A parcel operator wants small tilt-tray sorting robots for its depots. Someone lays a parcel on the tray, the robot drives to the right chute, and the tray tips the parcel off sideways into the next cell. They will run the fleet and do their own repairs, so a battery or fuse has to be swapped in 15 minutes with hand tools. We'd build 150 a year.

Parcels go up to 5 kg and 400 x 400 mm, and the tray should survive 15 kg by mistake. The floor is already laid: 700 mm cells with magnetic lines, a 13.56 MHz tag in each, and steps up to 3 mm at the joints. The robot drives at 1.3 m/s, turns on the spot without leaving its cell, and stops within one cell, even if the power is cut. Tipping takes no more than a second. It runs 4 hours on a charge. The docks give 29.6 V at 5 A through two brushes, 44 mm apart and 75 mm above the floor, at the robot's rear. Empty robots park under benches with 340 mm clear, and one person must be able to lift one, so 25 kg at most. People will grab it by the tray, and it mustn't flop open. The closing tray may not press a finger with more than 150 N. It needs an emergency stop to ISO 13850. The halls are dry but full of paper dust.

Aim for a build cost of 3,500 euros. We're a sheet-metal shop with a few machine tools and two assemblers, and all the tooling together can cost 6,000 euros, so please don't plan on injection moulds.

The designer's answer:

## What the cell and the parcel fix

A floor for 400 x 400 mm parcels, plus rims, makes a tray of 554 x 490 mm. Its farthest corner lies √(200² + 262²) = 330 mm from the turning point, so the robot sweeps 660 mm in a 700 mm cell. The axle must therefore sit under the middle.

The load cases:

- Driving: 20 kg plus a 5 kg parcel.
- Tipping, with the parcel 45 mm off the middle toward the closed side: 49 N x 0.22 m + 23 N of tray x 0.18 m = 15 N m at the hinge. A small heavy parcel against the closed side makes it about 23 N m.
- Overload: 150 N on the tray.
- Grabbed by the closed rim: lifting one side takes 200 N x 218 / 480 = 91 N.

## Layouts weighed

| Choice | Option | At the brief's limits | Result |
|---|---|---|---|
| Unloading | Belt on top | Belt, rollers and a powered top to maintain | Lost |
| | Gearmotor on the hinge | Its 57 mm body needs 28.5 mm above the axis, the cradle leaves 20; needs a brake | Lost |
| | Crank and rod | 38 mm throw on a 105 mm lever; locks at dead centre | Chosen |
| Drive wheels | Fixed, with two casters | Casters on 3 mm high tiles lift the wheels off the floor | Lost |
| | Two separate sprung arms | 5 kg at the tray's edge, 11.2 N m, shifts 26 N between the wheels and moves each spring about 14 mm; there is room for 5 | Lost |
| | One sprung arm across both | The same load twists the arm about 2 mm at the wheels | Chosen |
| Shell | Formed plastic | Second large tool; ends that lean inward stick in it | Lost |
| | Folded aluminium | No tool | Chosen |

## Keeping grip over the floor joints

Both drive units bolt to one U-shaped arm, hinged 125 mm ahead of the axle. Two springs give 1.8 N/mm x 22 mm = 40 N each. With the arm's own weight the wheels carry about 128 N, and 117 to 139 N over a 3 mm step. Two 50 mm casters carry the rest.

A 60 W motor with a 12:1 reducer turns a 100 mm wheel at 250 rpm, which is 1.31 m/s. Each wheel gets 0.19 x 12 x 0.85 = 1.9 N m, so the pair pushes with 76 N. Grip at a friction of 0.6 is 77 N, so a larger motor would only spin the wheels.

Braking unloads a trailing arm, so its pivot sits low, 32 mm above the floor. In the worst case the wheels keep 117 / (1 + 0.6 x 32/125) = 101 N. That brakes 25 kg at 2.4 m/s² and stops it in 0.36 m.

Each wheel shaft runs in two 6001 bearings, 18 mm apart, in a milled housing, which keeps the robot's weight off the reducer. With 90 N on a wheel 26 mm outboard, the outer bearing sees 90 x 44/18 = 220 N. Its static rating is about 2.4 kN.

## Tipping, and staying shut

The tilt drive uses the same motor with a 50:1 reducer: 7.6 N m rated, 15 peak. At mid stroke the crank needs 15 x 38/105 = 5.4 N m. The badly placed parcel needs about 8.3 N m, above the rating but below the peak, for half a second. One motor type on all three axes keeps the operator's spares and our purchasing simple.

The crank turns 185 degrees and tips the tray by 42. It parks 5 degrees past its lower dead centre, against a stop. The parked rod leans, which cuts its lever to 99 mm, so a pull of 91 N at the rim puts 91 x 438/99 = 400 N in the rod. The rod's line passes 2.4 mm beyond the crank's axis, so the pull only presses the crank on its stop, with 1.0 N m. No brake is needed.

The tray is 4 mm ABS with rims on three sides. The end rims hold the parcel under braking, and at rest the floor falls 1.5 degrees toward the closed side. An aluminium cradle carries it on two 8 mm pins. The front hinge post locates the cradle; the rear fork floats 1.2 mm each way, so the hinge cannot jam.

## Pieces at 150 a year

The tooling budget allows one forming tool, and the tray gets it. Everything else is cut, bent, machined or bought.

| Pieces | Material | Process |
|---|---|---|
| Hood, side panels, shell brackets, lids | aluminium 5052, 2 mm | laser; bent and welded, except the flat lids; powder coated |
| Tray | ABS, 4 mm | vacuum formed, routed |
| Cradle and ribs | 5052, 3 mm | laser, bent, welded, then jig-drilled |
| Base plate, drive arm | 5052, 5 mm | laser; plate tapped; arm bent, then reamed |
| Upper frame, tilt bracket | steel S235, 3 mm | laser, bent; post holes or threads made after bending |
| Rod, crank spacer | S235, 5 mm | laser; rod reamed |
| Crank; wheel shafts | steel C45 | milled and broached; turned and ground |
| Drive housings, hinge posts, pivot blocks, clevises | aluminium 6061 | milled |
| Spring cups, caster spacers | 6061 | turned |
| Wheel spacers, end washers, hinge pins | stainless 303 | turned |
| Rest posts and heads | steel 11SMnPb30 | hexagon bar, sawn and turned |
| Drive springs | stainless 304 | coiled |
| Bearing caps, battery holder and straps, board carrier | 5052 | laser, bent where needed |
| Battery pads | foam | laser |
| Sensor hangers; contact block | acetal | turned; milled |
| Charging contacts | copper | laser, bent, nickel plated |
| Two circuit boards | FR4 | etched, placed |

Bought: gearmotors, drivers, couplings, wheels, casters, bearings, battery, sensors and switches.

## Power, stop and leads

The battery holds 25.6 V x 10 Ah = 256 Wh. At an estimated average of 55 W that lasts 4.6 hours. The dock feeds it through a fuse and a diode.

The stop button on the rear slope stands 17 mm out past the tray. It has one contact in the coil of each of two series relays. When they drop, a resistor across the motor rail brakes the wheels.

Leads pass the base plate in grommets and hang in four loops clear of the crank. None runs to the tray.

## Building and repairing it

The drive arm, casters, sensors and tilt drive go on the base plate first, then the electronics, upper frame and battery. The welded shell drops over the posts and takes four screws from below. Two lids close round the rod, and the cradle and tray go on last.

For a repair, tip the tray, turn off the main switch so that the motor cannot drive it shut on a hand, and undo eight lid screws. The hatch is 272 mm long, the battery 268 with its lead's outlet. Without power, take out the rod's top screw and swing the tray up by hand. Nothing then holds it up, and with the rod on only the dead centre does, so a prop must be added before release; none is drawn yet.

## Check against the brief

- **5 kg, 400 x 400 mm:** size met; the flat floor is 442 mm long and about 460 deep. A small 5 kg parcel against the closed side takes the tilt motor above its rating, so that is to be tested.
- **15 kg by mistake:** to be tested.
- **1.3 m/s:** met on new tyres, 1.31; worn below 99 mm they need more than 3,000 rpm from the motor, to be tested.
- **Turn inside the cell:** met, 660 mm swept of 700, if the robot stops within 20 mm of the cell's middle; that accuracy is to be tested.
- **Stop within a cell:** 0.36 m by the motors at friction 0.6; about half a metre estimated with the power cut. Both to be tested.
- **3 mm steps:** met; the wheels rise 4.9 mm and drop just over 5, and a caster carrying 90 N climbs with 90 x 0.54 = 49 N of the 76 N push.
- **Magnetic lines and tags:** both sensors sit 20 mm above the floor; reading to be tested.
- **Tip within a second:** 0.51 s at full crank speed; starting and stopping to be tested.
- **Parcel into the chute:** it slides at any friction below tan 41° = 0.87. The tipped edge stays 117 mm inside the cell, so the throw is to be tested.
- **4 hours:** 4.6 estimated, to be tested.
- **Dock brushes:** met in height and spacing; flat contacts from 66 to 84 mm high, 44 mm apart. They sit 27 mm in under the shell's nose and 56 mm in from the stop button, which a tall dock would press. Whether the brushes reach that far is still to be asked of the operator.
- **340 mm:** met, 300 with the tray down.
- **25 kg:** about 20 kg estimated; weigh the first one.
- **Grabbed by the tray:** the lock holds by geometry; the ABS rim is to be tested.
- **Finger under 150 N:** missed. With a sound driver the drive adds at most 70 N, since its torque is cut to 1.5 N m over the last 45 degrees; to be tested. But the rests stand open, and only the driver makes that cut: should it fail, or a spare come without the cut, the 15 N m peak presses with up to 70 x 15/1.5 = 700 N. A second limit, independent of the driver, has to be worked out. The tray's own weight presses with 23 x 0.18/0.34 = 12 N, so the limit must hold the closing crank to (150 - 12) x 1.5/70 = 2.95 N m, yet pass the 8.3 N m that tips a badly placed parcel. A slip clutch or current cap with one setting can't do both. The model below lacks that limit, and no robot is released until it is built in and tested with the driver's cut switched off.
- **ISO 13850:** to be assessed; the stop circuit's performance level (at least c), its reset and the hand's reach to the button below the tray's rim have to be worked out.
- **Paper dust:** the wheel bearings are sealed and there is no fan, but the vents and the underside are open; to be tested.
- **15-minute repair:** to be tested.
- **3,500 and 6,000 euros:** not costed. Prices, and the hours two assemblers need for 150 a year, have to be added up before release. The folded shell, the single forming tool, the common motor and the bought wheels serve both limits.

The main weakness for the operator is a worn wheel. Its top is at 100 mm and the skirt at 70, so it cannot slide off its shaft with the shell on, and the shell only lifts off after tray and cradle. Each side panel needs an opening at its wheel, which is still to be designed. One tilt switch's lock nut also needs a crowfoot spanner.

design.py (build123d, millimetres) builds the pieces and their assembly, and ends with product, the parts list, where each made piece names the folder of its shop programs. Its other words: bodies: what moves as one, the first standing still; joins: how the copies of a body hold; joints: a tree, each at 0 in the pose drawn; stops: copies that meet at the end of a range; loops: pins that close a linkage; couples: gears, screws, belts and cables; rolls: how it runs on the floor; springs: their two ends; cables: drawn only; order: each copy with the way it comes from, and how far; show: about six seconds of the product at work; along: threaded on before the wire is fixed; carries: the load of its use; yearly: how many are made in a year; spec: the ratings, loads, sizes and flows of such a product; drives: what moves each axis; tools: tool points with their payload; unit: two parts of one bought reducer or screw. Part 1 of 3:

FILE: design.py
"""Tilt-tray parcel sorting robot. It drives toward -x and tips its tray toward +y."""
import functools
from math import asin, atan2, cos, degrees, radians, sin, sqrt, tan

from build123d import *


sind, cosd, tand = (lambda a: sin(radians(a))), (lambda a: cos(radians(a))), (lambda a: tan(radians(a)))
X, Y, Z = Vector(1, 0, 0), Vector(0, 1, 0), Vector(0, 0, 1)
ABOVE, BELOW = (Align.CENTER, Align.CENTER, Align.MIN), (Align.CENTER, Align.CENTER, Align.MAX)
BOTH = (-1, 1)
FAR = 600  # longer than anything that is cut
LEAD_IN, BREAK, END_PLAY = 0.5, 0.3, 0.2
PITCH = {3: 0.5, 4: 0.7, 5: 0.8, 6: 1.0, 8: 1.25}
CORE = {3: 2.5, 4: 3.3, 5: 4.2, 6: 5.0, 8: 6.8}
CLEAR = {3: 3.2, 4: 4.5, 5: 5.5, 6: 6.6}
CLINCH = {4: (5.4, 7.9, 2), 5: (6.4, 8.7, 2), 6: (8.7, 11, 4)}  # self-clinching nuts: shank, body, height
BOLT_HEAD, BOLT_HEAD_L, BOLT_THREAD, SHORT_BOLT, LONG_BOLT = 13, 5.5, 11, 10, 20  # ISO 7379 shoulder screws, 8 with M6

# Shell. The far side and the rear repeat the near side and the front
SHELL_T, SHELL_BEND, NOSE_BEND = 2, 2, 6
TOP_Z, TOP_X, TOP_Y = 186, 206, 217
SKIRT_Z, CHIN_Z, APRON_Z, APRON_Y, APRON_RAMP = 70, 43, 31, 96, 16
NOSE_X, SLOPE, END_LEAN, SIDE_LEAN, FACET_TURN = 265, 35, 18, 18, 38
VENT_X, VENT_W, VENT_L, VENT_Z = (83, 118, 153), 16, 49, 101
POST_X, POST_Y, POST_HOLE = 151, 166, 28
NOSE_Z = TOP_Z - (NOSE_X - TOP_X) * tand(SLOPE)
SKIRT_X = TOP_X - (TOP_Z - SKIRT_Z) * tand(SIDE_LEAN) * tand(FACET_TURN)
CHIN_X = NOSE_X - (NOSE_Z - CHIN_Z) * tand(END_LEAN)
SIDE = Plane((0, TOP_Y, TOP_Z), x_dir=-X, z_dir=(0, cosd(SIDE_LEAN), sind(SIDE_LEAN)))
FACET = Plane((TOP_X, TOP_Y, 0), x_dir=(-sind(FACET_TURN), cosd(FACET_TURN), 0), z_dir=(cosd(FACET_TURN), sind(FACET_TURN), 0))
END = Plane((NOSE_X, 0, NOSE_Z), x_dir=Y, z_dir=(cosd(END_LEAN), 0, -sind(END_LEAN)))
RAMP = Plane((TOP_X, 0, TOP_Z), x_dir=Y, z_dir=(sind(SLOPE), 0, cosd(SLOPE)))
HATCH_X, HATCH_Y, HATCH_NOTCH, HINGE_HOLE = 136, (-134, 145), 14, 32  # the service hatch under the tray
LID_X, LID_Y, LID_R, LID_GAP = 142, (-154, 159), 25, 0.5  # its two lids meet at the rod
LID_SCREWS = [(x, y) for x in (30, 112) for y in (-144, 152)]
ROD_SLOT_Y, ROD_SLOT_W = (6, 64.5), 9  # too narrow for a finger; its far end holds the loose rod under its fork
AERIAL_XY, AERIAL_HOLE = (-POST_X, 3), 18
STOP_Y, SWITCH_Y, BUTTON_DOWN, BUTTON_HOLE = 0, 129, 44, 22.5  # IEC 60947-5-1 panel holes
PALM_D, PALM_H = 60, 55  # the stop button's head stands out behind the tray
NOTCH_W, NOTCH_Z = 92, 90  # for the charging contacts
TAB_W, TAB_H, TAB_FOOT, TAB_SCREW, TAB_ALONG = 36, 24, 26, 17, -8  # shell brackets

# Tray, measured from the middle of its floor
TRAY_Z, REST_LEAN, TRAY_T = 257.5, 1.5, 4  # at rest the floor falls toward the closed side
TRAY_X, TRAY_OPEN_Y, TRAY_BACK_Y = 277, 228, -262
FLOOR_X, KNEE_Y, BACK_X, TIP_Y = 221, -166, 200, 172
END_RIM, BACK_RIM, LIP, ROLL, CREST = 37, 27, 10, 7, 2
END_WALL, CORNER_WALL, LIP_DRAFT = 40, 66, 3
BACK_WALL = 60
KNEE_R, BACK_R, TIP_R, RIM_BLEND, WALL_R, FOOT_R = 36, 12, 12, 150, 12, 3
TRAY_SCREWS, TRAY_SINK = [(-114, -160), (114, -160), (0, 160)], 13.6
RIM_FALL = degrees(atan2(END_RIM - BACK_RIM, KNEE_Y - TRAY_BACK_Y))
CORNER_TURN = degrees(atan2(TRAY_X - BACK_X, KNEE_Y - TRAY_BACK_Y))
TRAY_RUN = TRAY_OPEN_Y + 30  # the formed sheet before it is trimmed
TRAY_AT = Location((0, 0, TRAY_Z), (REST_LEAN, 0, 0))

# Wheels
WHEEL_D, WHEEL_W, WHEEL_Y, RIM_D, TREAD_R, CROWN = 100, 30, 218, 84, 3, 0.5
DISH_MOUTH, DISH_FLOOR, DISH_DEPTH, DISH_R, BOSS_D = 39, 31, 11, 4, 32
RECESS_D, RECESS_DEPTH, WASHER_D, WASHER_T = 25, 4, 20, 2.5
AXLE_Z = WHEEL_D / 2

# Drive units
SHAFT_D, SEAT_FIT, SLIP_FIT, COLLAR_D, COLLAR_L = 12, 0.006, 0.02, 15, 10  # bearing seats k5
BEARING_D, BEARING_W, SHOULDER_D, SHOULDER_L = 28, 8, 24, 4  # 6001, seat H7
KEY_W, KEY_DEPTH, KEYWAY_TOP, WHEEL_KEY, COUPLING_KEY = 4, 2.5, 7.8, 14, 10  # DIN 6885
FLANGE, FLANGE_T, FLANGE_HOLES, PILOT_D, PILOT_L, OUTPUT_L = 57, 8, 47.14, 38.1, 2, 20  # NEMA 23
REDUCER_L, MOTOR_L, ENCODER_L, MOTOR_LEAD, ENCODER_LEAD = 53, 55, 14, (35, -99), (25, -117)
OUTPUT_SHOULDER, OUTPUT_TAP = 3.5, 12
WHEEL_RATIO, TILT_RATIO, MOTOR_RPM = 12, 50, 3000
HOUSING_Y, HOUSING_L, HOUSING_W, HOUSING_UP, HOUSING_DOWN = 196, 70, 60, 30, 29
HOUSING_SCREWS = [(way * 20, -along) for way in BOTH for along in (27, 49)]
HOUSING_DOWELS, DOWEL_D, DOWEL_L, DOWEL_IN = [(way * 20, -38) for way in BOTH], 5, 12, 8
DOWEL_FREE = 5.2  # of each pair of dowels one locates in a reamed hole; the other only clocks, in this wider one
WINDOW_W, WINDOW_L, WINDOW_R, WINDOW_AT = 22, 30, 7, -47  # the coupling's clamp screws are reached here
CAP_D, CAP_T, CAP_CIRCLE = 52, 3, 41
CAP_TAP, FLANGE_TAP, HOUSING_TAP, CAVITY_D, REGISTER_L = 9, 11, 13, 37, 4
COUPLING_D, COUPLING_HUB, COUPLING_GAP, SPACER_D, SPACER_BORE, SHAFT_TAP = 25, 11, 8, 16, 12.2, 11
SEAT_L = 2 * BEARING_W + COLLAR_L
SEAT_DEPTH = SEAT_L + END_PLAY  # the cap cannot pinch the bearings
MOTOR_Y = HOUSING_Y - HOUSING_L
SHAFT_Y = MOTOR_Y + OUTPUT_L + COUPLING_GAP
WHEEL_IN, WHEEL_OUT = WHEEL_Y - WHEEL_W / 2, WHEEL_Y + WHEEL_W / 2 - RECESS_DEPTH
SHAFT_L, SPACER_L = WHEEL_OUT - 0.5 - SHAFT_Y, WHEEL_IN - HOUSING_Y
COLLAR_AT = HOUSING_Y - SEAT_L + BEARING_W - SHAFT_Y
KEYS = [(7, COUPLING_KEY), (WHEEL_IN - SHAFT_Y + 9, WHEEL_KEY)]  # middle along the shaft, length
FLANGE_SPOTS = [(a * FLANGE_HOLES / 2, b * FLANGE_HOLES / 2) for a in BOTH for b in BOTH]
CAP_SPOTS = [(CAP_CIRCLE / 2 * cosd(a), CAP_CIRCLE / 2 * sind(a)) for a in range(45, 360, 90)]

# Base plate and upper frame
BASE_Z, BASE_T, BASE_X, BASE_Y, BASE_GAP, ARCH_X, ARCH_Y = 86, 5, 220, 236, 8, 47, 199
BASE_TOP = BASE_Z + BASE_T
CRANK_WINDOW, CRANK_WINDOW_X, BATTERY_WINDOW = (40, 60), 5, (200, 50)
FRAME_T, DECK_Z, DECK_X, FRAME_Y, FRAME_FOOT, FRAME_LIP, LIP_Y = 3, 170, 163, 192, 24, 16, 178
FOOT_X, DECK_WINDOW_X, DECK_WINDOW_Y, WALL_WINDOW, WALL_WINDOW_X, WALL_BEAM = (60, 145), 138, (-175, 160), (55, 36), 106, 28
FRAME_SCREWS = [(a * x, b * (FRAME_Y + 13)) for a in BOTH for b in BOTH for x in (75, 130)]
DRIVE_GROMMET, SMALL_GROMMET, GROMMET_LIP = (25, 30), (16, 20), 2  # bore and hole; each bore passes the plugs of its leads

# Casters, both bolted fast
CASTER_X, CASTER_H, CASTER_D, CASTER_W, CASTER_TRAIL = 168, 65, 50, 18, 22
CASTER_PLATE, CASTER_T, CASTER_SPOTS = 54, 2.5, [(a * 20, b * 20) for a in BOTH for b in BOTH]
STILT_D, STILT_L = 12, BASE_Z - CASTER_H

# Drive arm: both drive units trail on it, and two springs press them on the floor
ARM_L, ARM_T, ARM_BEND, ARM_Y, ARM_NOSE, ARM_PLAY, ARM_WINDOW = 125, 5, 6.5, 197, 14, 0.5, (84, 22)
PIVOT_Z, PIVOT_W, PIVOT_T, PIVOT_UNDER, PIVOT_SCREW, PIVOT_TAP = 32, 32, 18, 10, 9, 13
TRAVEL_UP, TRAVEL_HOLE = 36, 11  # the travel screw stands above the pivot, in a wide hole of the arm
SPRING_D, SPRING_WIRE, SPRING_COILS, SPRING_FREE, SPRING_L = 16, 1.5, 8, 56, 34  # 1.8 N/mm, 40 N each
SPRING_Y, SPRING_SEAT, SPRING_SINK, SPRING_HOLE = 165, 17, 3, 22
CUP_D, CUP_BORE, CUP_FLANGE, CUP_FOOT, CUP_ROOF, CUP_SCREW = 22, 18, 42, 3, 3, 16
HOUSING_TOP = AXLE_Z + HOUSING_W / 2
SPRING_Z = HOUSING_TOP - SPRING_SINK
CUP_DEPTH = SPRING_Z + SPRING_L - BASE_TOP
SPRING_SPOTS = [(0, way * SPRING_Y) for way in BOTH]

# Tilt
PIN_D, PIN_PLAY, PIN_HEAD, PIN_HEAD_L, PIN_TIP, CLIP_D, CLIP_T, CLIP_GROOVE = 8, 0.03, 12, 2.5, 2.5, 6, 0.7, 0.75  # DIN 6799
BUSH_D, BUSH_BORE, BUSH_L, BUSH_FLANGE, BUSH_FLANGE_T = 10, 8.04, 4.5, 15, 1
CRADLE_T, CRADLE_X, CRADLE_Y, CRADLE_FLANGE, RIB_DEPTH, RIB_GAP = 3, 182, (-182, 195), 20, 18, 24
CRADLE_WINDOW_X, CRADLE_WINDOW_W, CRADLE_ENDS, CRADLE_WEB, CRADLE_NOTCH = 70, 96, (50, 20), 16, 15
HINGE_X, HINGE_Y, LEVER, THROW, ROD_L = 140, 175, 105, 38, 140
PARK = 5  # the crank parks so far past its lower dead centre, against a stop, and locks the tray down
CLEVIS_H, CLEVIS_WEB, CLEVIS_CHEEK, CLEVIS_R, CLEVIS_SINK, CLEVIS_TAP, CLEVIS_MOUTH = 20, 7, 8, 11, 9, 11, 3
HINGE_T, HINGE_W, HINGE_TOP, HINGE_CORNER, HINGE_FOOT, HINGE_FOOT_T, HINGE_ROOT = 10, 22, 9, 5, 46, 12, 7
HINGE_SCREWS, HINGE_DOWELS = ([(way * 16, y) for way in BOTH] for y in (4, -6))
EYE_BORE, BALL_D, BALL_W = 16, 13, 8  # ISO 12240-1 spherical plain bearings, GE 8
ROD_T, ROD_W, EYE_D, EYE_BLEND = 5, 14, 22, 10
CRANK_T, CRANK_HUB, CRANK_BOSS, CRANK_PAD, CRANK_SPACER, FLAG_W, SENSOR_R, STOP_R = 12, 14, 8, 6, 5, 10, 44, 38
CRANK_RELIEF = 5  # the end of the crank's arm passes a switch too, and stands back to three times its range
BRACKET_T, BRACKET_W, BRACKET_FOOT, BRACKET_TOP, SENSOR_GAP = 3, 116, 50, 34, 1
BRACKET_SCREWS = [(x, way * SENSOR_R) for x in (16, 40) for way in BOTH]
CLEVIS_IN, ROD_CLEVIS_IN = HINGE_T / 2 + BUSH_FLANGE_T + END_PLAY, BALL_W / 2 + END_PLAY
CLEVIS_OUT, CLEVIS_SCREW = CLEVIS_IN + CLEVIS_CHEEK, CLEVIS_IN + CLEVIS_CHEEK / 2
HINGE_GRIP = 2 * CLEVIS_OUT
CLEVISES, ROD_EYES = [(-HINGE_X, HINGE_Y), (HINGE_X, HINGE_Y), (0, HINGE_Y - LEVER)], [(0, 0), (ROD_L, 0)]
CRADLE_AT = TRAY_AT * Pos(0, 0, -TRAY_T)
HINGE, ROD_TOP = ((CRADLE_AT * Pos(0, y, -CRADLE_T - CLEVIS_H)).position for y in (HINGE_Y, HINGE_Y - LEVER))
HINGE_SPOTS = [(way * HINGE_X, HINGE.Y) for way in BOTH]
TILT = 2 * degrees(asin(THROW / LEVER))
PUSH_LEAN = TILT / 2 - REST_LEAN  # the rod lies on this line at both dead centres
PUSH, PARKED = (Vector(0, sind(lean), cosd(lean)) for lean in (PUSH_LEAN, PUSH_LEAN - PARK))
CRANK_AXIS = ROD_TOP - PUSH * (sqrt(ROD_L ** 2 - (THROW * sind(PARK)) ** 2) - THROW * cosd(PARK))
CRANK_PIN = CRANK_AXIS - PARKED * THROW
FLAG_TURN = 90 - PUSH_LEAN + PARK / 2
CRANK_STOP = tuple((Rot(0, 0, PARK / 2) * Pos(STOP_R, (FLAG_W + BOLT_HEAD) / 2)).position)[:2]  # y and z from the crank's axis
PAD_FROM = THROW - CRANK_BOSS
CRANK_X = BALL_W / 2 + CRANK_PAD + CRANK_T
TILT_MOTOR = CRANK_AXIS + X * (CRANK_X + CRANK_SPACER + OUTPUT_SHOULDER)
HINGE_H, BRACKET_HIGH = HINGE.Z - DECK_Z, TILT_MOTOR.Z - BASE_TOP

# Rests
REST_AF, REST_L, REST_TAP, REST_END = 10, 40, 15, 9.6
HEAD_L, HEAD_STUD, HEAD_NECK, HEAD_RELIEF = 21, 10, 4.6, 2
BUFFER_D, BUFFER_H, BUFFER_STUD, BUFFER_SET = 20, 10, 18, 5.2  # screwed out until it presses on the cradle with the crank parked, then locked

# Electrics
BATTERY, BATTERY_Y, BATTERY_LEAD, BATTERY_PLAY = (260, 75, 70), -93, 54, 1
HOLDER_T, HOLDER_H, HOLDER_Y, STRAP_X, STRAP_W, STRAP_SCREW, PAD_T, PAD_SQUEEZE = 2, 25, 57, 80, 24, 49.5, 6, 1.9
STRAP_SCREWS = [(a * STRAP_X, b * STRAP_SCREW) for a in BOTH for b in BOTH]
CARRIER_T, STANDOFF_D, STANDOFF_L, STUD_D, BOARD_T = 2, 4.2, 10, 4, 1.6
CARRIER_OUTLINE = [(-212, -50), (-145, -50), (-145, -31), (-92, -31), (-92, 44), (-76, 44), (-76, 82), (-20, 82), (-20, 98), (100, 98), (100, 82), (140, 82), (140, 98), (196, 98), (196, 180), (40, 180), (40, 140), (-29, 140), (-29, 174), (-205, 174), (-212, 165)]
NUT_ROOM = 12
CARRIER_SCREWS = [(-175, -42), (-190, 68), (5, 106), (120, 90)]
DRIVER, DRIVER_STUD, DRIVERS = (55, 86, 22), 39, [(x, 129) for x in (-176, -118, -60)]
DRIVER_PLUGS = {"motor": (-14, -24, "MR30"), "encoder": (14, -24, "XH8"), "CAN in": (-12, 0, "XH4"), "CAN out": (12, 0, "XH4"), "supply": (0, 24, "XT30")}
PLUGS = {"XT60": (15.6, 8.2, 24), "XT30": (10.2, 5.2, 16), "MR30": (13.9, 5.4, 16), "XH4": (12.4, 5.8, 10), "XH8": (22.4, 5.8, 10)}  # socket and plug as one piece
PLUG_PINS = {"XT60": (7.2, 4.5), "XT30": (5, 1.8)}  # pitch and hole
CONTROLLER, CONTROLLER_XY, CONTROLLER_HOLES = (110, 80), (-153, 13), [(a * 50, b * 35) for a in BOTH for b in BOTH]
CONTROLLER_PLUGS = {"J1": (47, 16, 90, "XH8"), "J2": (-25, 33, 0, "XH4"), "J3": (10, 33, 0, "XH4"), "J4": (-6, -33, 0, "XH4"), "J5": (12, -33, 0, "XH4"), "J6": (30, -33, 0, "XH4"), "J8": (28, 33, 0, "XH4"), "J9": (-24, -33, 0, "XH4")}
POWER, POWER_XY, POWER_HOLES = (150, 76), (118, 139), [(x, b * 33) for x in (-70, 0, 70) for b in BOTH]
POWER_PLUGS = {"J1": (8, -23, 180, "XT60"), "J2": (8, -10, 0, "XT60"), "J3": (-62, 14, 90, "XT30"), "J4": (-49, 14, 90, "XT30"), "J5": (-36, 14, 90, "XT30"), "J6": (66, -14, 90, "XT30"), "J7": (-30, -31, 0, "XH4"), "J8": (-54, -20, 0, "XH8")}
BOARD_Z, RADIO_X, RADIO_H = BASE_TOP + STANDOFF_L, CONTROLLER_XY[0] - 11, 3.2
STANDOFFS = [(cx + x, cy + y) for (cx, cy), holes in ((CONTROLLER_XY, CONTROLLER_HOLES), (POWER_XY, POWER_HOLES)) for x, y in holes]
STUDS = [(x, y + way * DRIVER_STUD) for x, y in DRIVERS for way in BOTH]
SENSOR_Z, SENSOR_H, SENSOR_SINK, HANGER_D = 20, 18, 10.5, 12
GUIDE, GUIDE_X, GUIDE_SCREW, GUIDE_LEAD = (20, 170), -95, 40, 66
READER, READER_X, READER_SCREW, READER_LEAD = (60, 60), 75, 20, (20, -22)
RANGER, RANGER_SCREW, RANGER_WINDOW, RANGERS = (24, 56), 20, (24, 10), [(-200, way * 140) for way in BOTH]  # the obstacle sensors look ahead under the shell's chin
HANGERS = [(GUIDE_X, way * GUIDE_SCREW) for way in BOTH] + [(READER_X + way * READER_SCREW, 0) for way in BOTH] + [(x, y + way * RANGER_SCREW) for x, y in RANGERS for way in BOTH]
HANGER_L = BASE_Z - SENSOR_Z - SENSOR_H
BLOCK, BLOCK_X, BLOCK_TAP, BLOCK_SCREWS = (38, 84, 22), 217, 14, [(-9, way * 34) for way in BOTH]
CONTACT_T, CONTACT_W, CONTACT_LEG, CONTACT_TAP, CONTACT_SCREWS = 2, 30, 22, 12, [(4, way * 22) for way in BOTH]
RISER_X, CHARGE_XY, BATTERY_RUN_X = -62, (204, 80), 180
HARNESS_Z, LOOP_D, LOOP_STUD, SUPPLY_PITCH = 147, 18, 4, 5.2
UNDER_LIP_Z = DECK_Z - FRAME_LIP - 14  # long runs dip so far, clear of the cut edges of the frame's lips
LOOPS = {(BATTERY_RUN_X, -45): 90, (30, DRIVERS[0][1] + DRIVER_PLUGS["supply"][1]): 0, (-12, 91): 0, (-20, -40): 0}  # place: the way the leads run
DRIVE_GROMMETS = [(RISER_X, way * (MOTOR_Y + (MOTOR_LEAD[1] + ENCODER_LEAD[1]) / 2)) for way in BOTH]
SMALL_GROMMETS = [(GUIDE_X, GUIDE_LEAD), (READER_X + READER_LEAD[0], READER_LEAD[1]), CHARGE_XY, RANGERS[0]]


def facing(point, z_dir=Z, x_dir=None):
    return Plane(point, x_dir=x_dir, z_dir=z_dir).location


def moved(spots, dx, dy):
    return [(x + dx, y + dy) for x, y in spots]


AXLES = [facing((0, 0, AXLE_Z), Y * way, X * -way) for way in BOTH]  # near, far: z runs outward, y up
TABS = [facing((a * p.X, b * p.Y, BASE_TOP), Z, (a * cosd(FACET_TURN), b * sind(FACET_TURN), 0)) for p in [FACET.from_local_coords((TAB_ALONG, 0, -SHELL_T))] for a in BOTH for b in BOTH]
SHELL_SCREWS = [tuple((at * Pos(-TAB_SCREW, 0)).position)[:2] for at in TABS]
DRIVE_SCREWS, DRIVE_DOWELS = ([(way * (HOUSING_Y + along), AXLE_Z + up) for way in BOTH for up, along in spots] for spots in (HOUSING_SCREWS, HOUSING_DOWELS))  # y and z
FRONT_SCREWS, REAR_SCREWS = (moved(CASTER_SPOTS, way * CASTER_X, 0) for way in BOTH)
TILT_SCREWS = moved(BRACKET_SCREWS, TILT_MOTOR.X, TILT_MOTOR.Y)
POST_SCREWS, POST_DOWELS = ([spot for at in HINGE_SPOTS for spot in moved(spots, *at)] for spots in (HINGE_SCREWS, HINGE_DOWELS))
HATCH_SCREWS = [(way * x, y) for way in BOTH for x, y in LID_SCREWS]
PIVOT_Y = ARM_Y - ARM_T - BUSH_FLANGE_T - ARM_PLAY  # the outer face of a pivot block
PIVOT_SCREWS = [(b * PIVOT_SCREW - ARM_L, a * (PIVOT_Y - PIVOT_T / 2)) for a in BOTH for b in BOTH]
ARM_DROP, ARM_RISE = degrees((TRAVEL_HOLE - PIN_D + PIN_PLAY) / 2 / TRAVEL_UP), degrees((BASE_Z - HOUSING_TOP) / (ARM_L + HOUSING_DOWN))
CUP_SCREWS = [(x + way * CUP_SCREW, y) for x, y in SPRING_SPOTS for way in BOTH]
BASE_TAPS = CUP_SCREWS + moved(STRAP_SCREWS, 0, BATTERY_Y) + CARRIER_SCREWS + HANGERS + list(LOOPS)


# Features that many pieces share

def turned(*profile):
    """Half a section, as (radius, z), for a revolve about Z."""
    with BuildSketch(Plane.XZ) as s:
        Polygon(*profile, align=None)
    return s.sketch


def bent(plane, t, r, *middle):
    """The section of a bent sheet of thickness t and inner radius r, through the corners of its middle line."""
    points = [Vector(p) for p in middle]
    ways = [(b - a).normalized() for a, b in zip(points, points[1:])]
    out = [Z.cross(a + b) / (1 + a.dot(b)) * t / 2 for a, b in zip(ways[:1] + ways, ways + ways[-1:])]
    with BuildSketch(plane) as s:
        Polygon(*[p - o for p, o in zip(points, out)], *[p + o for p, o in zip(points, out)][::-1], align=None)
        for p, o, a, b in zip(points[1:], out[1:], ways, ways[1:]):
            for side in BOTH:
                fillet(s.vertices().sort_by_distance(p + o * side)[0], r if a.cross(b).Z * side > 0 else r + t)
    return s.sketch


def holes(plane, *groups):
    """Round holes on plane; each group is (diameter, spots)."""
    with BuildSketch(plane) as s:
        for d, spots in groups:
            with Locations(spots):
                Circle(d / 2)
    return s.sketch


def tapped(size, depth):
    """A blind thread from z = 0 down, with the core hole beyond it."""
    deep = depth + 2 * PITCH[size]
    with BuildPart() as p:
        revolve(turned((0, 0), (size / 2, 0), (size / 2, -depth), (CORE[size] / 2, -depth), (CORE[size] / 2, -deep), (0, -deep - 0.182 * CORE[size])), Axis.Z)
    return p.part


def ring(outer, inner, length, lead=0):
    with BuildPart() as p:
        Cylinder(outer / 2, length, align=ABOVE)
        if inner:
            Hole(inner / 2)
        if lead:
            chamfer(p.edges().filter_by(GeomType.CIRCLE), lead)
    return p.part


def rims(part, d):
    return [e for e in part.edges().filter_by(GeomType.CIRCLE) if abs(2 * e.radius - d) < 0.001]


def keyway():
    with BuildSketch() as s:
        Rectangle(KEYWAY_TOP, KEY_W, align=(Align.MIN, Align.CENTER))
    return s.sketch


# Shell

@functools.cache
def under_hood():
    """The room under the hood, across the whole width."""
    foot = NOSE_X - NOSE_Z * tand(END_LEAN)
    with BuildPart() as p:
        with BuildSketch(Plane.XZ) as s:
            Polygon((foot, 0), (NOSE_X, NOSE_Z), (TOP_X, TOP_Z), (-TOP_X, TOP_Z), (-NOSE_X, NOSE_Z), (-foot, 0), align=None)
            offset(amount=-SHELL_T, kind=Kind.INTERSECTION)
            fillet(s.vertices().group_by(Axis.Y)[1], NOSE_BEND)
            fillet(s.vertices().group_by(Axis.Y)[-1], SHELL_BEND)
        extrude(amount=FAR / 2, both=True)
    return p.part


@functools.cache
def between_sides():
    """The room within the outer faces of both side panels."""
    with BuildPart() as p:
        Box(FAR / 2, FAR / 2, TOP_Z + 10, align=Align.MIN)
        for wall in (SIDE, FACET):
            split(bisect_by=wall, keep=Keep.BOTTOM)
        fillet([e for e in p.edges() if all(abs(wall.to_local_coords(e.center()).Z) < 0.01 for wall in (SIDE, FACET))], SHELL_BEND + SHELL_T)
        mirror(about=Plane.YZ)
        mirror(about=Plane.XZ)
    return p.part


def make_hood():
    down = lambda z: (z - NOSE_Z) / cosd(END_LEAN)
    hem = [(APRON_Y, down(APRON_Z)), (APRON_Y + APRON_RAMP, down(CHIN_Z)), (FAR / 2, down(CHIN_Z)), (FAR / 2, down(-10))]
    skin = Shell([f & between_sides() for f in under_hood().faces() if abs(f.normal_at().Y) < 0.5 and f.center().Z > APRON_Z])
    with BuildPart() as p:
        add(Solid.thicken(skin, SHELL_T))
        with BuildSketch(END, Plane(Rot(0, 0, 180) * END.location)) as s:
            Polygon(*[(-u, v) for u, v in hem], *hem[::-1], align=None)
            fillet(s.vertices().filter_by(lambda v: abs(v.X) < FAR / 4), 6)
        extrude(amount=2 * SHELL_T, both=True, mode=Mode.SUBTRACT)
        with BuildSketch(END):
            with Locations((0, down(NOTCH_Z))):
                RectangleRounded(NOTCH_W, NOTCH_Z, 5, align=(Align.CENTER, Align.MAX))
        extrude(amount=2 * SHELL_T, both=True, mode=Mode.SUBTRACT)
        with BuildSketch(Plane.XY.offset(TOP_Z)):
            with Locations([(way * POST_X, -POST_Y) for way in BOTH]):
                Circle(POST_HOLE / 2)
            with Locations(HINGE_SPOTS):
                Circle(HINGE_HOLE / 2)
            with Locations((0, sum(HATCH_Y) / 2)):
                RectangleRounded(2 * HATCH_X, HATCH_Y[1] - HATCH_Y[0], 10)
            with Locations([(way * STRAP_X, HATCH_Y[0]) for way in BOTH]):
                SlotCenterToCenter(2 * (HATCH_Y[0] - BATTERY_Y + STRAP_SCREW), HATCH_NOTCH, rotation=90)  # a driver's way to the battery straps
            with Locations(HATCH_SCREWS):
                Circle(CLINCH[4][0] / 2)
            with Locations(AERIAL_XY):
                Circle(AERIAL_HOLE / 2)
        extrude(amount=-SHELL_T, mode=Mode.SUBTRACT)
        extrude(holes(RAMP, (BUTTON_HOLE, [(STOP_Y, -BUTTON_DOWN), (SWITCH_Y, -BUTTON_DOWN)])), -SHELL_T, mode=Mode.SUBTRACT)
    return p.part


def make_lid():
    with BuildPart() as p:
        with BuildSketch() as s:
            with Locations((LID_GAP / 2, LID_Y[0])):
                Rectangle(LID_X - LID_GAP / 2, LID_Y[1] - LID_Y[0], align=Align.MIN)
            fillet(s.vertices().group_by(Axis.X)[-1], LID_R)
            with Locations((0, sum(ROD_SLOT_Y) / 2)):
                RectangleRounded(ROD_SLOT_W, ROD_SLOT_Y[1] - ROD_SLOT_Y[0], 2, mode=Mode.SUBTRACT)
        extrude(amount=SHELL_T)
        extrude(holes(Plane.XY, (CLEAR[5], LID_SCREWS)), SHELL_T, mode=Mode.SUBTRACT)  # wide, to centre the slot on the rod
    return p.part


@functools.cache
def above_skirt():
    """The room under the hood, down to the side panels' lower edge."""
    hem = [(SKIRT_X, SKIRT_Z), (CHIN_X - SHELL_T, CHIN_Z), (NOSE_X, CHIN_Z), (NOSE_X, 0)]
    with BuildPart() as p:
        add(under_hood())
        with BuildSketch(Plane.XZ):
            Polygon(*[(-x, z) for x, z in hem], *hem[::-1], align=None)
        extrude(amount=FAR, both=True, mode=Mode.SUBTRACT)
    return p.part


def make_side_panel():
    skin = Shell([f & above_skirt() for f in between_sides().faces() if f.normal_at().Y > 0.5])
    with BuildPart() as p:
        add(Solid.thicken(skin, -SHELL_T))
        with BuildSketch(SIDE):
            with Locations([(way * x, (VENT_Z - TOP_Z) / cosd(SIDE_LEAN)) for x in VENT_X for way in BOTH]):
                SlotOverall(VENT_L, VENT_W, rotation=90)
        extrude(amount=-SHELL_T, mode=Mode.SUBTRACT)
    return p.part


def make_shell_bracket():
    half = SHELL_T / 2
    with BuildPart() as p:
        extrude(bent(Plane.XZ, SHELL_T, SHELL_BEND, (-TAB_FOOT, half), (-half, half), (-half, TAB_H)), TAB_W / 2, both=True)
        fillet(p.edges().filter_by(Axis.Z).group_by(Axis.X)[0], 5)
        extrude(holes(Plane.XY, (CLINCH[5][0], [(-TAB_SCREW, 0)])), SHELL_T, mode=Mode.SUBTRACT)
    return p.part


# Tray

def leaning(point, turn, slope):
    """A plane through point that rises by slope toward the compass direction turn; its normal points up."""
    return Plane(point, z_dir=(-sind(slope) * cosd(turn), -sind(slope) * sind(turn), cosd(slope)))


def along_both(part, planes):
    return [e for e in part.edges() if all(abs(w.to_local_coords(e.center()).Z) < 0.01 for w in planes)]


@functools.cache
def below_rim(drop):
    """All that lies under the crest of the tray's rim, lowered by drop."""
    back = TRAY_BACK_Y - 60
    with BuildPart() as p:
        with BuildSketch(Plane.YZ) as s:
            Polygon((back, -60), (TRAY_RUN, -60), (TRAY_RUN, END_RIM - drop), (KNEE_Y, END_RIM - drop), (back, END_RIM - drop - (KNEE_Y - back) * tand(RIM_FALL)), align=None)
            fillet(s.vertices().filter_by(lambda v: abs(v.X - KNEE_Y) < 0.01), RIM_BLEND - drop)
        extrude(amount=FAR, both=True)
    return p.part


@functools.cache
def tray_hollow(depth):
    """The room within the tray's floor and three walls, depth below their glossy face."""
    inward = lambda turn, slope: Vector(cosd(turn), sind(turn)) * -(ROLL * (1 + tand(slope / 2)) + CREST)
    walls = [leaning((FLOOR_X, 0, 0), 0, END_WALL),
             leaning(Vector(TRAY_X, KNEE_Y, END_RIM - 2) + inward(-CORNER_TURN, CORNER_WALL), -CORNER_TURN, CORNER_WALL),
             leaning(Vector(BACK_X, TRAY_BACK_Y, BACK_RIM) + inward(-90, BACK_WALL), -90, BACK_WALL)]
    walls = [wall.offset(-depth) for wall in walls]
    with BuildPart() as p:
        with Locations((0, TRAY_RUN, -depth)):
            Box(FAR, FAR, END_RIM + 20, align=(Align.MIN, Align.MAX, Align.MIN))
        for wall in walls:
            split(bisect_by=wall)
        fillet(along_both(p, walls[:2]) + along_both(p, walls[1:]), WALL_R + depth)
        mirror(about=Plane.YZ)
        fillet([e for e in p.faces().sort_by(Axis.Z)[0].edges() if e.center().Y < TRAY_RUN - 1], FOOT_R + depth)
    return p.part


@functools.cache
def tray_form(depth, roll=ROLL):
    """The solid under the surface that lies depth below the tray's glossy face."""
    knee, back = (TRAY_X, KNEE_Y, END_RIM), (BACK_X, TRAY_BACK_Y, BACK_RIM)
    lips = [leaning(point, turn, 90 - LIP_DRAFT).offset(-depth) for point, turn in ((knee, 180), (knee, 180 - CORNER_TURN), (back, 90))]
    with BuildPart() as p:
        with Locations((0, TRAY_RUN, -2 * TRAY_T)):
            Box(FAR, FAR, END_RIM + 20, align=(Align.MIN, Align.MAX, Align.MIN))
        for lip in lips:
            split(bisect_by=lip, keep=Keep.BOTTOM)
        fillet(along_both(p, lips[:2]), KNEE_R - depth)
        fillet(along_both(p, lips[1:]), BACK_R - depth)
        mirror(about=Plane.YZ)
        add(below_rim(depth), mode=Mode.INTERSECT)
        add(tray_hollow(depth), mode=Mode.SUBTRACT)
        crest = [f for f in p.faces() if f.normal_at().Z > 0.98 and f.center().Z > END_RIM / 3]
        fillet([e for f in crest for e in f.edges() if e.center().Y < TRAY_RUN - 1 and sum(e in g.edges() for g in crest) == 1], roll - depth)
    return p.part


def tray_outline():
    """The routed edge, in plan."""
    half = [(BACK_X, TRAY_BACK_Y, BACK_R), (TRAY_X, KNEE_Y, KNEE_R), (TRAY_X, TIP_Y, TIP_R), (FLOOR_X + FOOT_R, TRAY_OPEN_Y, TIP_R)]
    with BuildSketch() as s:
        Polygon(*[(x, y) for x, y, _ in half], *[(-x, y) for x, y, _ in half[::-1]], align=None)
        for x, y, r in half:
            fillet([s.vertices().sort_by_distance((way * x, y, 0))[0] for way in BOTH], r)
    return s.sketch


def make_tray():
    with BuildPart() as p:
        add(tray_form(0))
        add(tray_form(TRAY_T), mode=Mode.SUBTRACT)
        add(below_rim(LIP) - tray_hollow(TRAY_T + 1), mode=Mode.SUBTRACT)
        extrude(tray_outline(), 2 * END_RIM, both=True, mode=Mode.INTERSECT)
        with Locations(TRAY_SCREWS):
            CounterSinkHole(CLEAR[6] / 2, TRAY_SINK / 2, counter_sink_angle=90)  # ISO 10642 M6
    return p.part


def make_cradle():
    half, (y0, y1), rib = CRADLE_T / 2, CRADLE_Y, HINGE_Y - LEVER
    with BuildPart() as p:
        extrude(bent(Plane.XZ.offset(-y1), CRADLE_T, CRADLE_T, *[(way * (CRADLE_X - half), z) for way, z in ((-1, -CRADLE_FLANGE), (-1, -half), (1, -half), (1, -CRADLE_FLANGE))]), y1 - y0)
        chamfer(p.edges().filter_by(Axis.X).group_by(Axis.Z)[0], 10)
        with BuildSketch():
            for way in BOTH:
                for low, high in ((y0 + CRADLE_ENDS[0], rib - RIB_GAP - CRADLE_WEB), (rib + RIB_GAP + CRADLE_WEB, y1 - CRADLE_ENDS[1])):
                    with Locations((way * CRADLE_WINDOW_X, (low + high) / 2)):
                        RectangleRounded(CRADLE_WINDOW_W, high - low, 12)
        extrude(amount=-CRADLE_T, mode=Mode.SUBTRACT)
        extrude(holes(Plane.XY, (CLINCH[6][0], TRAY_SCREWS)), -CRADLE_T, mode=Mode.SUBTRACT)
        extrude(holes(Plane.YZ, (CRADLE_NOTCH, [(rib, -CRADLE_T - CLEVIS_H)])), CRADLE_X, both=True, mode=Mode.SUBTRACT)  # the rod's screw and its driver pass here
        with Locations([(x + way * CLEVIS_SCREW, y) for x, y in CLEVISES for way in BOTH]):
            CounterSinkHole(CLEAR[4] / 2, CLEVIS_SINK / 2, counter_sink_angle=90)  # ISO 10642 M4
    return p.part


def make_cradle_rib():
    with BuildPart() as p:
        with BuildSketch() as s:
            Rectangle(2 * (CRADLE_X - CRADLE_T) - 0.4, RIB_DEPTH)
            chamfer(s.vertices(), CRADLE_T + 1)
        extrude(amount=CRADLE_T)
    return p.part


def clevis(inside, far_hole):
    """A fork whose cheeks stand inside from its middle, with a flared mouth."""
    mouth = inside + CLEVIS_MOUTH
    with BuildPart() as p:
        with BuildSketch(Plane.YZ):
            Circle(CLEVIS_R)
            Rectangle(2 * CLEVIS_R, CLEVIS_H, align=(Align.CENTER, Align.MIN))
        extrude(amount=CLEVIS_OUT, both=True)
        for way, d in zip(BOTH, (PIN_D, far_hole)):
            extrude(holes(Plane.YZ, (d, [(0, 0)])), way * CLEVIS_OUT, mode=Mode.SUBTRACT)
        chamfer(rims(p, PIN_D), BREAK)
        with Locations((0, 0, CLEVIS_H - CLEVIS_WEB)):
            Box(2 * inside, 3 * CLEVIS_R, 2 * CLEVIS_H, align=BELOW, mode=Mode.SUBTRACT)
        with BuildSketch(Plane.XZ):
            Polygon((-mouth, -CLEVIS_R), (mouth, -CLEVIS_R), (0, mouth - CLEVIS_R), align=None)
        extrude(amount=CLEVIS_R, both=True, mode=Mode.SUBTRACT)
        with Locations([(way * CLEVIS_SCREW, 0, CLEVIS_H) for way in BOTH]):
            add(tapped(4, CLEVIS_TAP), mode=Mode.SUBTRACT)
    return p.part


def make_hinge_clevis():
    return clevis(CLEVIS_IN, PIN_D)


def make_rod_clevis():  # its far cheek is tapped M6 for the shoulder screw
    return clevis(ROD_CLEVIS_IN, 6)


def make_hinge_pin():  # the head bears at z = 0
    r, groove, c = (PIN_D - PIN_PLAY) / 2, HINGE_GRIP + END_PLAY, LEAD_IN
    tip = groove + CLIP_GROOVE + PIN_TIP
    with BuildPart() as p:
        revolve(turned((0, -PIN_HEAD_L), (PIN_HEAD / 2, -PIN_HEAD_L), (PIN_HEAD / 2, 0), (r, 0), (r, groove), (CLIP_D / 2, groove), (CLIP_D / 2, tip - PIN_TIP), (r, tip - PIN_TIP), (r, tip - c), (r - c, tip), (0, tip)), Axis.Z)
    return p.part


def make_hinge_post():  # its long foot takes a knock on the tray's end
    with BuildPart() as p:
        with BuildSketch(Plane.XZ) as s:
            with Locations((0, -HINGE_H)):
                Rectangle(HINGE_FOOT, HINGE_FOOT_T, align=(Align.CENTER, Align.MIN))
                Rectangle(HINGE_T, HINGE_H + HINGE_TOP, align=(Align.CENTER, Align.MIN))
            fillet(s.vertices().group_by(Axis.Y)[1].sort_by(Axis.X)[1:3], HINGE_ROOT)
        extrude(amount=HINGE_W / 2, both=True)
        chamfer(p.edges().filter_by(Axis.X).group_by(Axis.Z)[-1], HINGE_CORNER)
        extrude(holes(Plane.YZ, (BUSH_D, [(0, 0)])), HINGE_T, both=True, mode=Mode.SUBTRACT)
        chamfer(rims(p, BUSH_D), BREAK)
        extrude(holes(Plane.XY.offset(-HINGE_H), (6, HINGE_SCREWS), (DOWEL_D, HINGE_DOWELS)), HINGE_FOOT_T, mode=Mode.SUBTRACT)
    return p.part


def hexagon(across):
    with BuildSketch() as s:
        RegularPolygon(across / 2, 6, major_radius=False)
    return s.sketch


def make_rest_post():
    with BuildPart() as p:
        extrude(hexagon(REST_AF), REST_L)
        revolve(turned((0, 0), (REST_END / 2, 0), (REST_END / 2 + 2, 2), (REST_END / 2 + 2, REST_L - 2), (REST_END / 2, REST_L), (0, REST_L)), Axis.Z, mode=Mode.INTERSECT)
        with Locations(Pos(0, 0, REST_L), Rot(180, 0, 0)):
            add(tapped(6, REST_TAP), mode=Mode.SUBTRACT)
    return p.part


def make_rest_head():
    with BuildPart() as p:
        extrude(hexagon(REST_AF), HEAD_L)
        revolve(turned((0, 0), (3, 0), (3, 0.7 - HEAD_STUD), (2.3, -HEAD_STUD), (0, -HEAD_STUD)), Axis.Z)
        with Locations((0, 0, -HEAD_RELIEF)):
            add(ring(7, HEAD_NECK, HEAD_RELIEF), mode=Mode.SUBTRACT)  # thread relief
        with Locations((0, 0, HEAD_L)):
            add(tapped(6, REST_TAP), mode=Mode.SUBTRACT)
    return p.part


def crank_outline():
    with BuildSketch() as s:
        Circle(CRANK_HUB)
        with Locations((-THROW / 2, 0)):
            SlotCenterToCenter(THROW, 2 * CRANK_BOSS)
        with Locations(Rot(0, 0, FLAG_TURN) * Pos(SENSOR_R / 2, 0)):
            SlotCenterToCenter(SENSOR_R, FLAG_W)  # the flag that the two switches see; it parks on the crank stop
        fillet(s.vertices().filter_by(lambda v: abs(Vector(v).length - CRANK_HUB) < 0.01 and abs(v.Y) > 1), 7)
    return s.sketch


def make_crank():
    with BuildPart() as p:
        extrude(crank_outline(), CRANK_T + CRANK_PAD)
        with Locations((-PAD_FROM, 0, CRANK_T)):
            Box(FAR, FAR, CRANK_PAD, align=(Align.MIN, Align.CENTER, Align.MIN), mode=Mode.SUBTRACT)
        with Locations((-PAD_FROM, 0, 0)):
            Box(FAR, FAR, CRANK_RELIEF, align=(Align.MAX, Align.CENTER, Align.MIN), mode=Mode.SUBTRACT)
        extrude(holes(Plane.XY, (SHAFT_D, [(0, 0)]), (8, [(-THROW, 0)])), CRANK_T + CRANK_PAD, mode=Mode.SUBTRACT)
        chamfer(rims(p, SHAFT_D), BREAK)
        extrude(keyway(), CRANK_T, mode=Mode.SUBTRACT)
        extrude(holes(Plane.YZ, (5, [(0, CRANK_T / 2)])), CRANK_HUB, mode=Mode.SUBTRACT)
    return p.part


def make_crank_spacer():  # it seats the crank on the shaft's shoulder
    with BuildPart() as p:
        with BuildSketch():
            Circle(CRANK_HUB)
            Circle(SHAFT_D / 2 + END_PLAY, mode=Mode.SUBTRACT)
            Rectangle(KEYWAY_TOP + END_PLAY, KEY_W + 1, align=(Align.MIN, Align.CENTER), mode=Mode.SUBTRACT)
        extrude(amount=CRANK_SPACER)
    return p.part


def make_rod():
    with BuildPart() as p:
        with BuildSketch() as s:
            Rectangle(ROD_L, ROD_W, align=(Align.MIN, Align.CENTER))
            with Locations(ROD_EYES):
                Circle(EYE_D / 2)
            fillet(s.vertices().filter_by(lambda v: abs(abs(v.Y) - ROD_W / 2) < 0.01), EYE_BLEND)
        extrude(amount=ROD_T)
        extrude(holes(Plane.XY, (EYE_BORE + SLIP_FIT, ROD_EYES)), ROD_T, mode=Mode.SUBTRACT)
    return p.part


def make_tilt_bracket():
    half = BRACKET_T / 2
    with BuildPart() as p:
        extrude(bent(Plane.XZ, BRACKET_T, BRACKET_T, (BRACKET_FOOT, half), (-half, half), (-half, BRACKET_HIGH + BRACKET_TOP)), BRACKET_W / 2, both=True)
        chamfer(p.edges().filter_by(Axis.X).group_by(Axis.Z)[-1], 22)
        fillet(p.edges().filter_by(Axis.Z).group_by(Axis.X)[-1], 6)
        extrude(holes(Plane.XY, (CLEAR[5], BRACKET_SCREWS)), BRACKET_T, mode=Mode.SUBTRACT)
        face = Plane((0, 0, BRACKET_HIGH), x_dir=Y, z_dir=X)
        # Tapped M8 x 1 for the two switches and M6 for the crank stop: each screws into the bracket, and its nut locks it from the motor's side
        extrude(holes(face, (PILOT_D + 0.3, [(0, 0)]), (CLINCH[5][0], FLANGE_SPOTS), (8, [(way * SENSOR_R, 0) for way in BOTH]), (6, [CRANK_STOP])), -BRACKET_T, mode=Mode.SUBTRACT)
    return p.part


# Chassis

def make_base_plate():
    corner = FACET.offset(-BASE_GAP)
    reach = corner.origin.dot(corner.z_dir)
    quarter = [(BASE_X, (reach - BASE_X * cosd(FACET_TURN)) / sind(FACET_TURN)), ((reach - BASE_Y * sind(FACET_TURN)) / cosd(FACET_TURN), BASE_Y), (ARCH_X, BASE_Y), (ARCH_X, ARCH_Y)]
    half = quarter + [(-x, y) for x, y in quarter[::-1]]
    with BuildPart() as p:
        with BuildSketch() as s:
            Polygon(*half, *[(-x, -y) for x, y in half], align=None)
            fillet(s.vertices(), 6)
            with Locations((CRANK_WINDOW_X, CRANK_AXIS.Y)):
                RectangleRounded(*CRANK_WINDOW, 6, mode=Mode.SUBTRACT)
            with Locations((0, BATTERY_Y)):
                RectangleRounded(*BATTERY_WINDOW, 12, mode=Mode.SUBTRACT)
        extrude(amount=BASE_T)
        extrude(holes(Plane.XY, (CLEAR[6], PIVOT_SCREWS), (CLINCH[6][0], FRAME_SCREWS), (CLINCH[5][0], FRONT_SCREWS + REAR_SCREWS + TILT_SCREWS), (CLEAR[5], SHELL_SCREWS + moved(BLOCK_SCREWS, BLOCK_X, 0)),
                      (4, BASE_TAPS), (SPRING_HOLE, SPRING_SPOTS), (DRIVE_GROMMET[1], DRIVE_GROMMETS), (SMALL_GROMMET[1], SMALL_GROMMETS)), BASE_T, mode=Mode.SUBTRACT)
    return p.part

def make_upper_frame():
    half, high = FRAME_T / 2, DECK_Z - BASE_TOP
    side = [(FRAME_Y - half, -half), (FRAME_Y - half, half - high), (FRAME_Y + FRAME_FOOT, half - high)]
    lip = [(DECK_X + FRAME_T + half, -half), (DECK_X + FRAME_T + half, -FRAME_LIP)]
    with BuildPart() as p:
        for plane, line, reach in ((Plane.YZ, side, DECK_X), (Plane.XZ, lip, LIP_Y)):
            extrude(bent(plane, FRAME_T, FRAME_T, *[(-u, z) for u, z in line[::-1]], *line), reach, both=True)
        with BuildSketch(Plane.XZ) as s:
            with Locations((0, -high)):
                RectangleRounded(2 * FOOT_X[0], 2 * (high - WALL_BEAM), 12)
            for way in BOTH:
                with Locations((way * WALL_WINDOW_X, -high / 2)):
                    RectangleRounded(*WALL_WINDOW, 10)
        extrude(amount=FAR, both=True, mode=Mode.SUBTRACT)
        with BuildSketch(Plane.XZ):
            Polygon((FOOT_X[1], -high), (DECK_X, -high), (DECK_X, -FRAME_LIP - 5), (FOOT_X[1], 10 - high), align=None)
            mirror(about=Plane.YZ)
        extrude(amount=FAR, both=True, mode=Mode.SUBTRACT)
        with BuildSketch():
            with Locations((0, sum(DECK_WINDOW_Y) / 2)):
                RectangleRounded(2 * DECK_WINDOW_X, DECK_WINDOW_Y[1] - DECK_WINDOW_Y[0], 15)
        extrude(amount=-FRAME_T, mode=Mode.SUBTRACT)
        extrude(holes(Plane.XY, (CLEAR[6], [(way * POST_X, -POST_Y) for way in BOTH] + POST_SCREWS), (DOWEL_D + SLIP_FIT, POST_DOWELS[::2]), (DOWEL_FREE, POST_DOWELS[1::2]), (8.5, [AERIAL_XY])), -FRAME_T, mode=Mode.SUBTRACT)
        extrude(holes(Plane.XY.offset(-high), (CLEAR[6] + 0.4, FRAME_SCREWS)), FRAME_T, mode=Mode.SUBTRACT)
    return p.part


def make_drive_housing():
    seat, shoulder, pilot, c = BEARING_D / 2, SHOULDER_D / 2, (PILOT_D + SLIP_FIT) / 2, LEAD_IN
    with BuildPart() as p:
        with BuildSketch() as s:
            with Locations((0, HOUSING_UP)):
                Rectangle(HOUSING_W, HOUSING_UP + HOUSING_DOWN, align=(Align.CENTER, Align.MAX))
        extrude(amount=-HOUSING_L)
        revolve(turned((0, 0), (seat + c, 0), (seat, -c), (seat, -SEAT_DEPTH), (shoulder, -SEAT_DEPTH), (shoulder, -SEAT_L - SHOULDER_L), (CAVITY_D / 2, -SEAT_L - SHOULDER_L),
                       (CAVITY_D / 2, REGISTER_L - HOUSING_L), (pilot, REGISTER_L - HOUSING_L), (pilot, c - HOUSING_L), (pilot + c, -HOUSING_L), (0, -HOUSING_L)), Axis.Z, mode=Mode.SUBTRACT)
        with Locations(CAP_SPOTS):
            add(tapped(4, CAP_TAP), mode=Mode.SUBTRACT)
        with Locations([facing((x, y, -HOUSING_L), -Z) for x, y in FLANGE_SPOTS]):
            add(tapped(5, FLANGE_TAP), mode=Mode.SUBTRACT)
        with Locations([facing((x, HOUSING_UP, z), Y) for x, z in HOUSING_SCREWS]):
            add(tapped(6, HOUSING_TAP), mode=Mode.SUBTRACT)
        top = Plane((0, HOUSING_UP, 0), x_dir=X, z_dir=-Y)
        extrude(holes(top, (DOWEL_D, HOUSING_DOWELS)), DOWEL_IN + 1, mode=Mode.SUBTRACT)
        with BuildSketch(top):
            with Locations((0, WINDOW_AT)):
                RectangleRounded(WINDOW_W, WINDOW_L, WINDOW_R)
        extrude(amount=HOUSING_UP, mode=Mode.SUBTRACT)
        with Locations([facing((way * HOUSING_W / 2, 0, SPRING_Y - HOUSING_Y), X * way) for way in BOTH]):
            Cylinder(SPRING_SEAT / 2, SPRING_SINK, align=BELOW, mode=Mode.SUBTRACT)  # a spring seat on each side, so that it serves either wheel
    return p.part


def make_bearing_cap():
    with BuildPart() as p:
        add(ring(CAP_D, SHOULDER_D, CAP_T))
        with Locations(CAP_SPOTS):
            Hole(CLEAR[4] / 2)
    return p.part


def make_wheel_shaft():
    slip, seat, c = (SHAFT_D - SLIP_FIT) / 2, (SHAFT_D + SEAT_FIT) / 2, LEAD_IN
    a, b = COLLAR_AT, COLLAR_AT + COLLAR_L
    with BuildPart() as p:
        revolve(turned((0, 0), (slip - c, 0), (slip, c), (slip, a - BEARING_W), (seat, a - BEARING_W), (seat, a), (COLLAR_D / 2, a), (COLLAR_D / 2, b), (seat, b), (seat, b + BEARING_W),
                       (slip, b + BEARING_W), (slip, SHAFT_L - c), (slip - c, SHAFT_L), (0, SHAFT_L)), Axis.Z)
        with BuildSketch(Plane((SHAFT_D / 2 - KEY_DEPTH, 0, 0), x_dir=Z, z_dir=X)):
            for middle, length in KEYS:
                with Locations((middle, 0)):
                    SlotOverall(length, KEY_W)
        extrude(amount=KEY_W, mode=Mode.SUBTRACT)
        with Locations((0, 0, SHAFT_L)):
            add(tapped(5, SHAFT_TAP), mode=Mode.SUBTRACT)
    return p.part


def make_wheel_spacer():
    with BuildPart() as p:
        add(ring(SPACER_D, SPACER_BORE, SPACER_L))
        chamfer(rims(p, SPACER_BORE), BREAK)
    return p.part


def make_end_washer():
    with BuildPart() as p:
        add(ring(WASHER_D, CLEAR[5], WASHER_T))
        chamfer(p.edges().filter_by(GeomType.CIRCLE).group_by(Axis.Z)[-1].sort_by(SortBy.RADIUS)[-1], LEAD_IN)
    return p.part


def make_caster_spacer():
    return ring(STILT_D, CLEAR[5], STILT_L)


def make_drive_arm():  # its origin is on the floor under the axle
    web, leg = -HOUSING_UP - ARM_T / 2, ARM_Y - ARM_T / 2
    face = Plane.YZ.offset(-HOUSING_UP)
    with BuildPart() as p:
        extrude(bent(Plane.XY.offset(AXLE_Z), ARM_T, ARM_BEND, (-ARM_L - ARM_NOSE, -leg), (web, -leg), (web, leg), (-ARM_L - ARM_NOSE, leg)), HOUSING_W / 2, both=True)
        fillet(p.edges().filter_by(Axis.Y).group_by(Axis.X)[0], 10)
        extrude(holes(Plane.XZ, (BUSH_D, [(-ARM_L, PIVOT_Z)]), (TRAVEL_HOLE, [(-ARM_L, PIVOT_Z + TRAVEL_UP)])), ARM_Y, both=True, mode=Mode.SUBTRACT)
        extrude(holes(face, (CLEAR[6], DRIVE_SCREWS), (DOWEL_D + SLIP_FIT, DRIVE_DOWELS[::2]), (DOWEL_FREE, DRIVE_DOWELS[1::2])), -ARM_T, mode=Mode.SUBTRACT)
        with BuildSketch(face):
            with Locations((0, AXLE_Z)):
                RectangleRounded(*ARM_WINDOW, 8)  # the motors' leads and plugs pass here
        extrude(amount=-ARM_T, mode=Mode.SUBTRACT)
    return p.part


def make_pivot_block():
    high = BASE_Z - PIVOT_Z
    with BuildPart() as p:
        with Locations((0, 0, high)):
            Box(PIVOT_W, PIVOT_T, high + PIVOT_UNDER, align=BELOW)
        extrude(holes(Plane.XZ, (6, [(0, 0), (0, TRAVEL_UP)])), PIVOT_T, both=True, mode=Mode.SUBTRACT)
        with Locations([(way * PIVOT_SCREW, 0, high) for way in BOTH]):
            add(tapped(6, PIVOT_TAP), mode=Mode.SUBTRACT)
    return p.part


def make_drive_spring():  # the tube that its coils fill
    return ring(SPRING_D, SPRING_D - 2 * SPRING_WIRE, SPRING_L)


def make_spring_cup():
    top = CUP_DEPTH + CUP_ROOF
    with BuildPart() as p:
        revolve(turned((CUP_BORE / 2, 0), (CUP_FLANGE / 2, 0), (CUP_FLANGE / 2, CUP_FOOT), (CUP_D / 2, CUP_FOOT), (CUP_D / 2, top - 1), (CUP_D / 2 - 1, top), (0, top), (0, CUP_DEPTH), (CUP_BORE / 2, CUP_DEPTH)), Axis.Z)
        chamfer(min(rims(p, CUP_BORE), key=lambda e: e.center().Z), LEAD_IN)
        extrude(holes(Plane.XY, (CLEAR[4], [(way * CUP_SCREW, 0) for way in BOTH])), CUP_FOOT, mode=Mode.SUBTRACT)
    return p.part


# What carries the electrics

def make_battery_holder():
    half, end = HOLDER_T / 2, BATTERY[0] / 2 + BATTERY_PLAY + HOLDER_T / 2
    with BuildPart() as p:
        extrude(bent(Plane.XZ, HOLDER_T, HOLDER_T, (-end, HOLDER_H), (-end, half), (end, half), (end, HOLDER_H)), HOLDER_Y, both=True)
        chamfer(p.edges().filter_by(Axis.X).group_by(Axis.Z)[-1], 12)
        with BuildSketch():
            with GridLocations(0, 2 * HOLDER_Y, 1, 2):
                RectangleRounded(2 * STRAP_X - 2 * STRAP_W, 34, 8)
        extrude(amount=HOLDER_T, mode=Mode.SUBTRACT)
        extrude(holes(Plane.XY, (CLEAR[4], STRAP_SCREWS)), HOLDER_T, mode=Mode.SUBTRACT)
    return p.part


def make_battery_strap():
    half = HOLDER_T / 2
    side = [(BATTERY[1] / 2 + BATTERY_PLAY + half, BATTERY[2] + PAD_T - PAD_SQUEEZE + half), (BATTERY[1] / 2 + BATTERY_PLAY + half, half), (HOLDER_Y, half)]
    with BuildPart() as p:
        extrude(bent(Plane.YZ, HOLDER_T, HOLDER_T, *[(-y, z) for y, z in side[::-1]], *side), STRAP_W / 2, both=True)
        fillet(p.edges().filter_by(Axis.Z).filter_by(lambda e: abs(e.center().Y) > HOLDER_Y - 0.1), 4)
        extrude(holes(Plane.XY, (CLEAR[4] + 0.5, [(0, way * STRAP_SCREW) for way in BOTH])), HOLDER_T, mode=Mode.SUBTRACT)
    return p.part


def make_battery_pad():
    with BuildPart() as p:
        with BuildSketch():
            RectangleRounded(STRAP_W - 2, BATTERY[1] - 12, 2)
        extrude(amount=PAD_T)
    return p.part


def make_board_carrier():
    with BuildPart() as p:
        with BuildSketch() as s:
            Polygon(*CARRIER_OUTLINE, align=None)
            fillet(s.vertices(), 4)
        extrude(amount=CARRIER_T)
        extrude(holes(Plane.XY, (CLEAR[4], CARRIER_SCREWS), (STANDOFF_D, STANDOFFS), (STUD_D, STUDS), (NUT_ROOM, FRONT_SCREWS), (SMALL_GROMMET[1] + 2 * GROMMET_LIP + 2, SMALL_GROMMETS[:1])), CARRIER_T, mode=Mode.SUBTRACT)
    return p.part


def board(size, spots, plugs):
    with BuildPart() as p:
        with BuildSketch():
            Rectangle(*size)
        extrude(amount=BOARD_T)
        extrude(holes(Plane.XY, (CLEAR[3], spots)), BOARD_T, mode=Mode.SUBTRACT)
        for x, y, turn, kind in plugs.values():
            if kind in PLUG_PINS:
                pitch, d = PLUG_PINS[kind]
                with Locations(Location((x, y), turn)), GridLocations(pitch, 0, 2, 1):
                    Hole(d / 2)
    return p.part


def make_controller_board():
    return board(CONTROLLER, CONTROLLER_HOLES, CONTROLLER_PLUGS)


def make_power_board():
    return board(POWER, POWER_HOLES, POWER_PLUGS)


def make_sensor_hanger():
    return ring(HANGER_D, CLEAR[4], HANGER_L)


def make_contact_block():
    with BuildPart() as p:
        Box(*BLOCK, align=BELOW)
        chamfer(p.edges().filter_by(Axis.Y).group_by(Axis.Z)[0].sort_by(Axis.X)[-1], CONTACT_T)
        with Locations(BLOCK_SCREWS):
            add(tapped(5, BLOCK_TAP), mode=Mode.SUBTRACT)
        with Locations([facing((x, y, -BLOCK[2]), -Z) for x, y in CONTACT_SCREWS]):
            add(tapped(4, CONTACT_TAP), mode=Mode.SUBTRACT)
    return p.part


def make_charging_contact():
    half, front = CONTACT_T / 2, BLOCK[0] / 2 - CONTACT_SCREWS[0][0]
    with BuildPart() as p:
        extrude(bent(Plane.XZ, CONTACT_T, CONTACT_T, (front - CONTACT_LEG, -half), (front + half, -half), (front + half, BLOCK[2] - 2)), CONTACT_W / 2, both=True)
        fillet(p.edges().filter_by(Axis.X).group_by(Axis.Z)[-1] + p.edges().filter_by(Axis.Z).group_by(Axis.X)[0], 3)
        Hole(CLEAR[4] / 2)
    return p.part
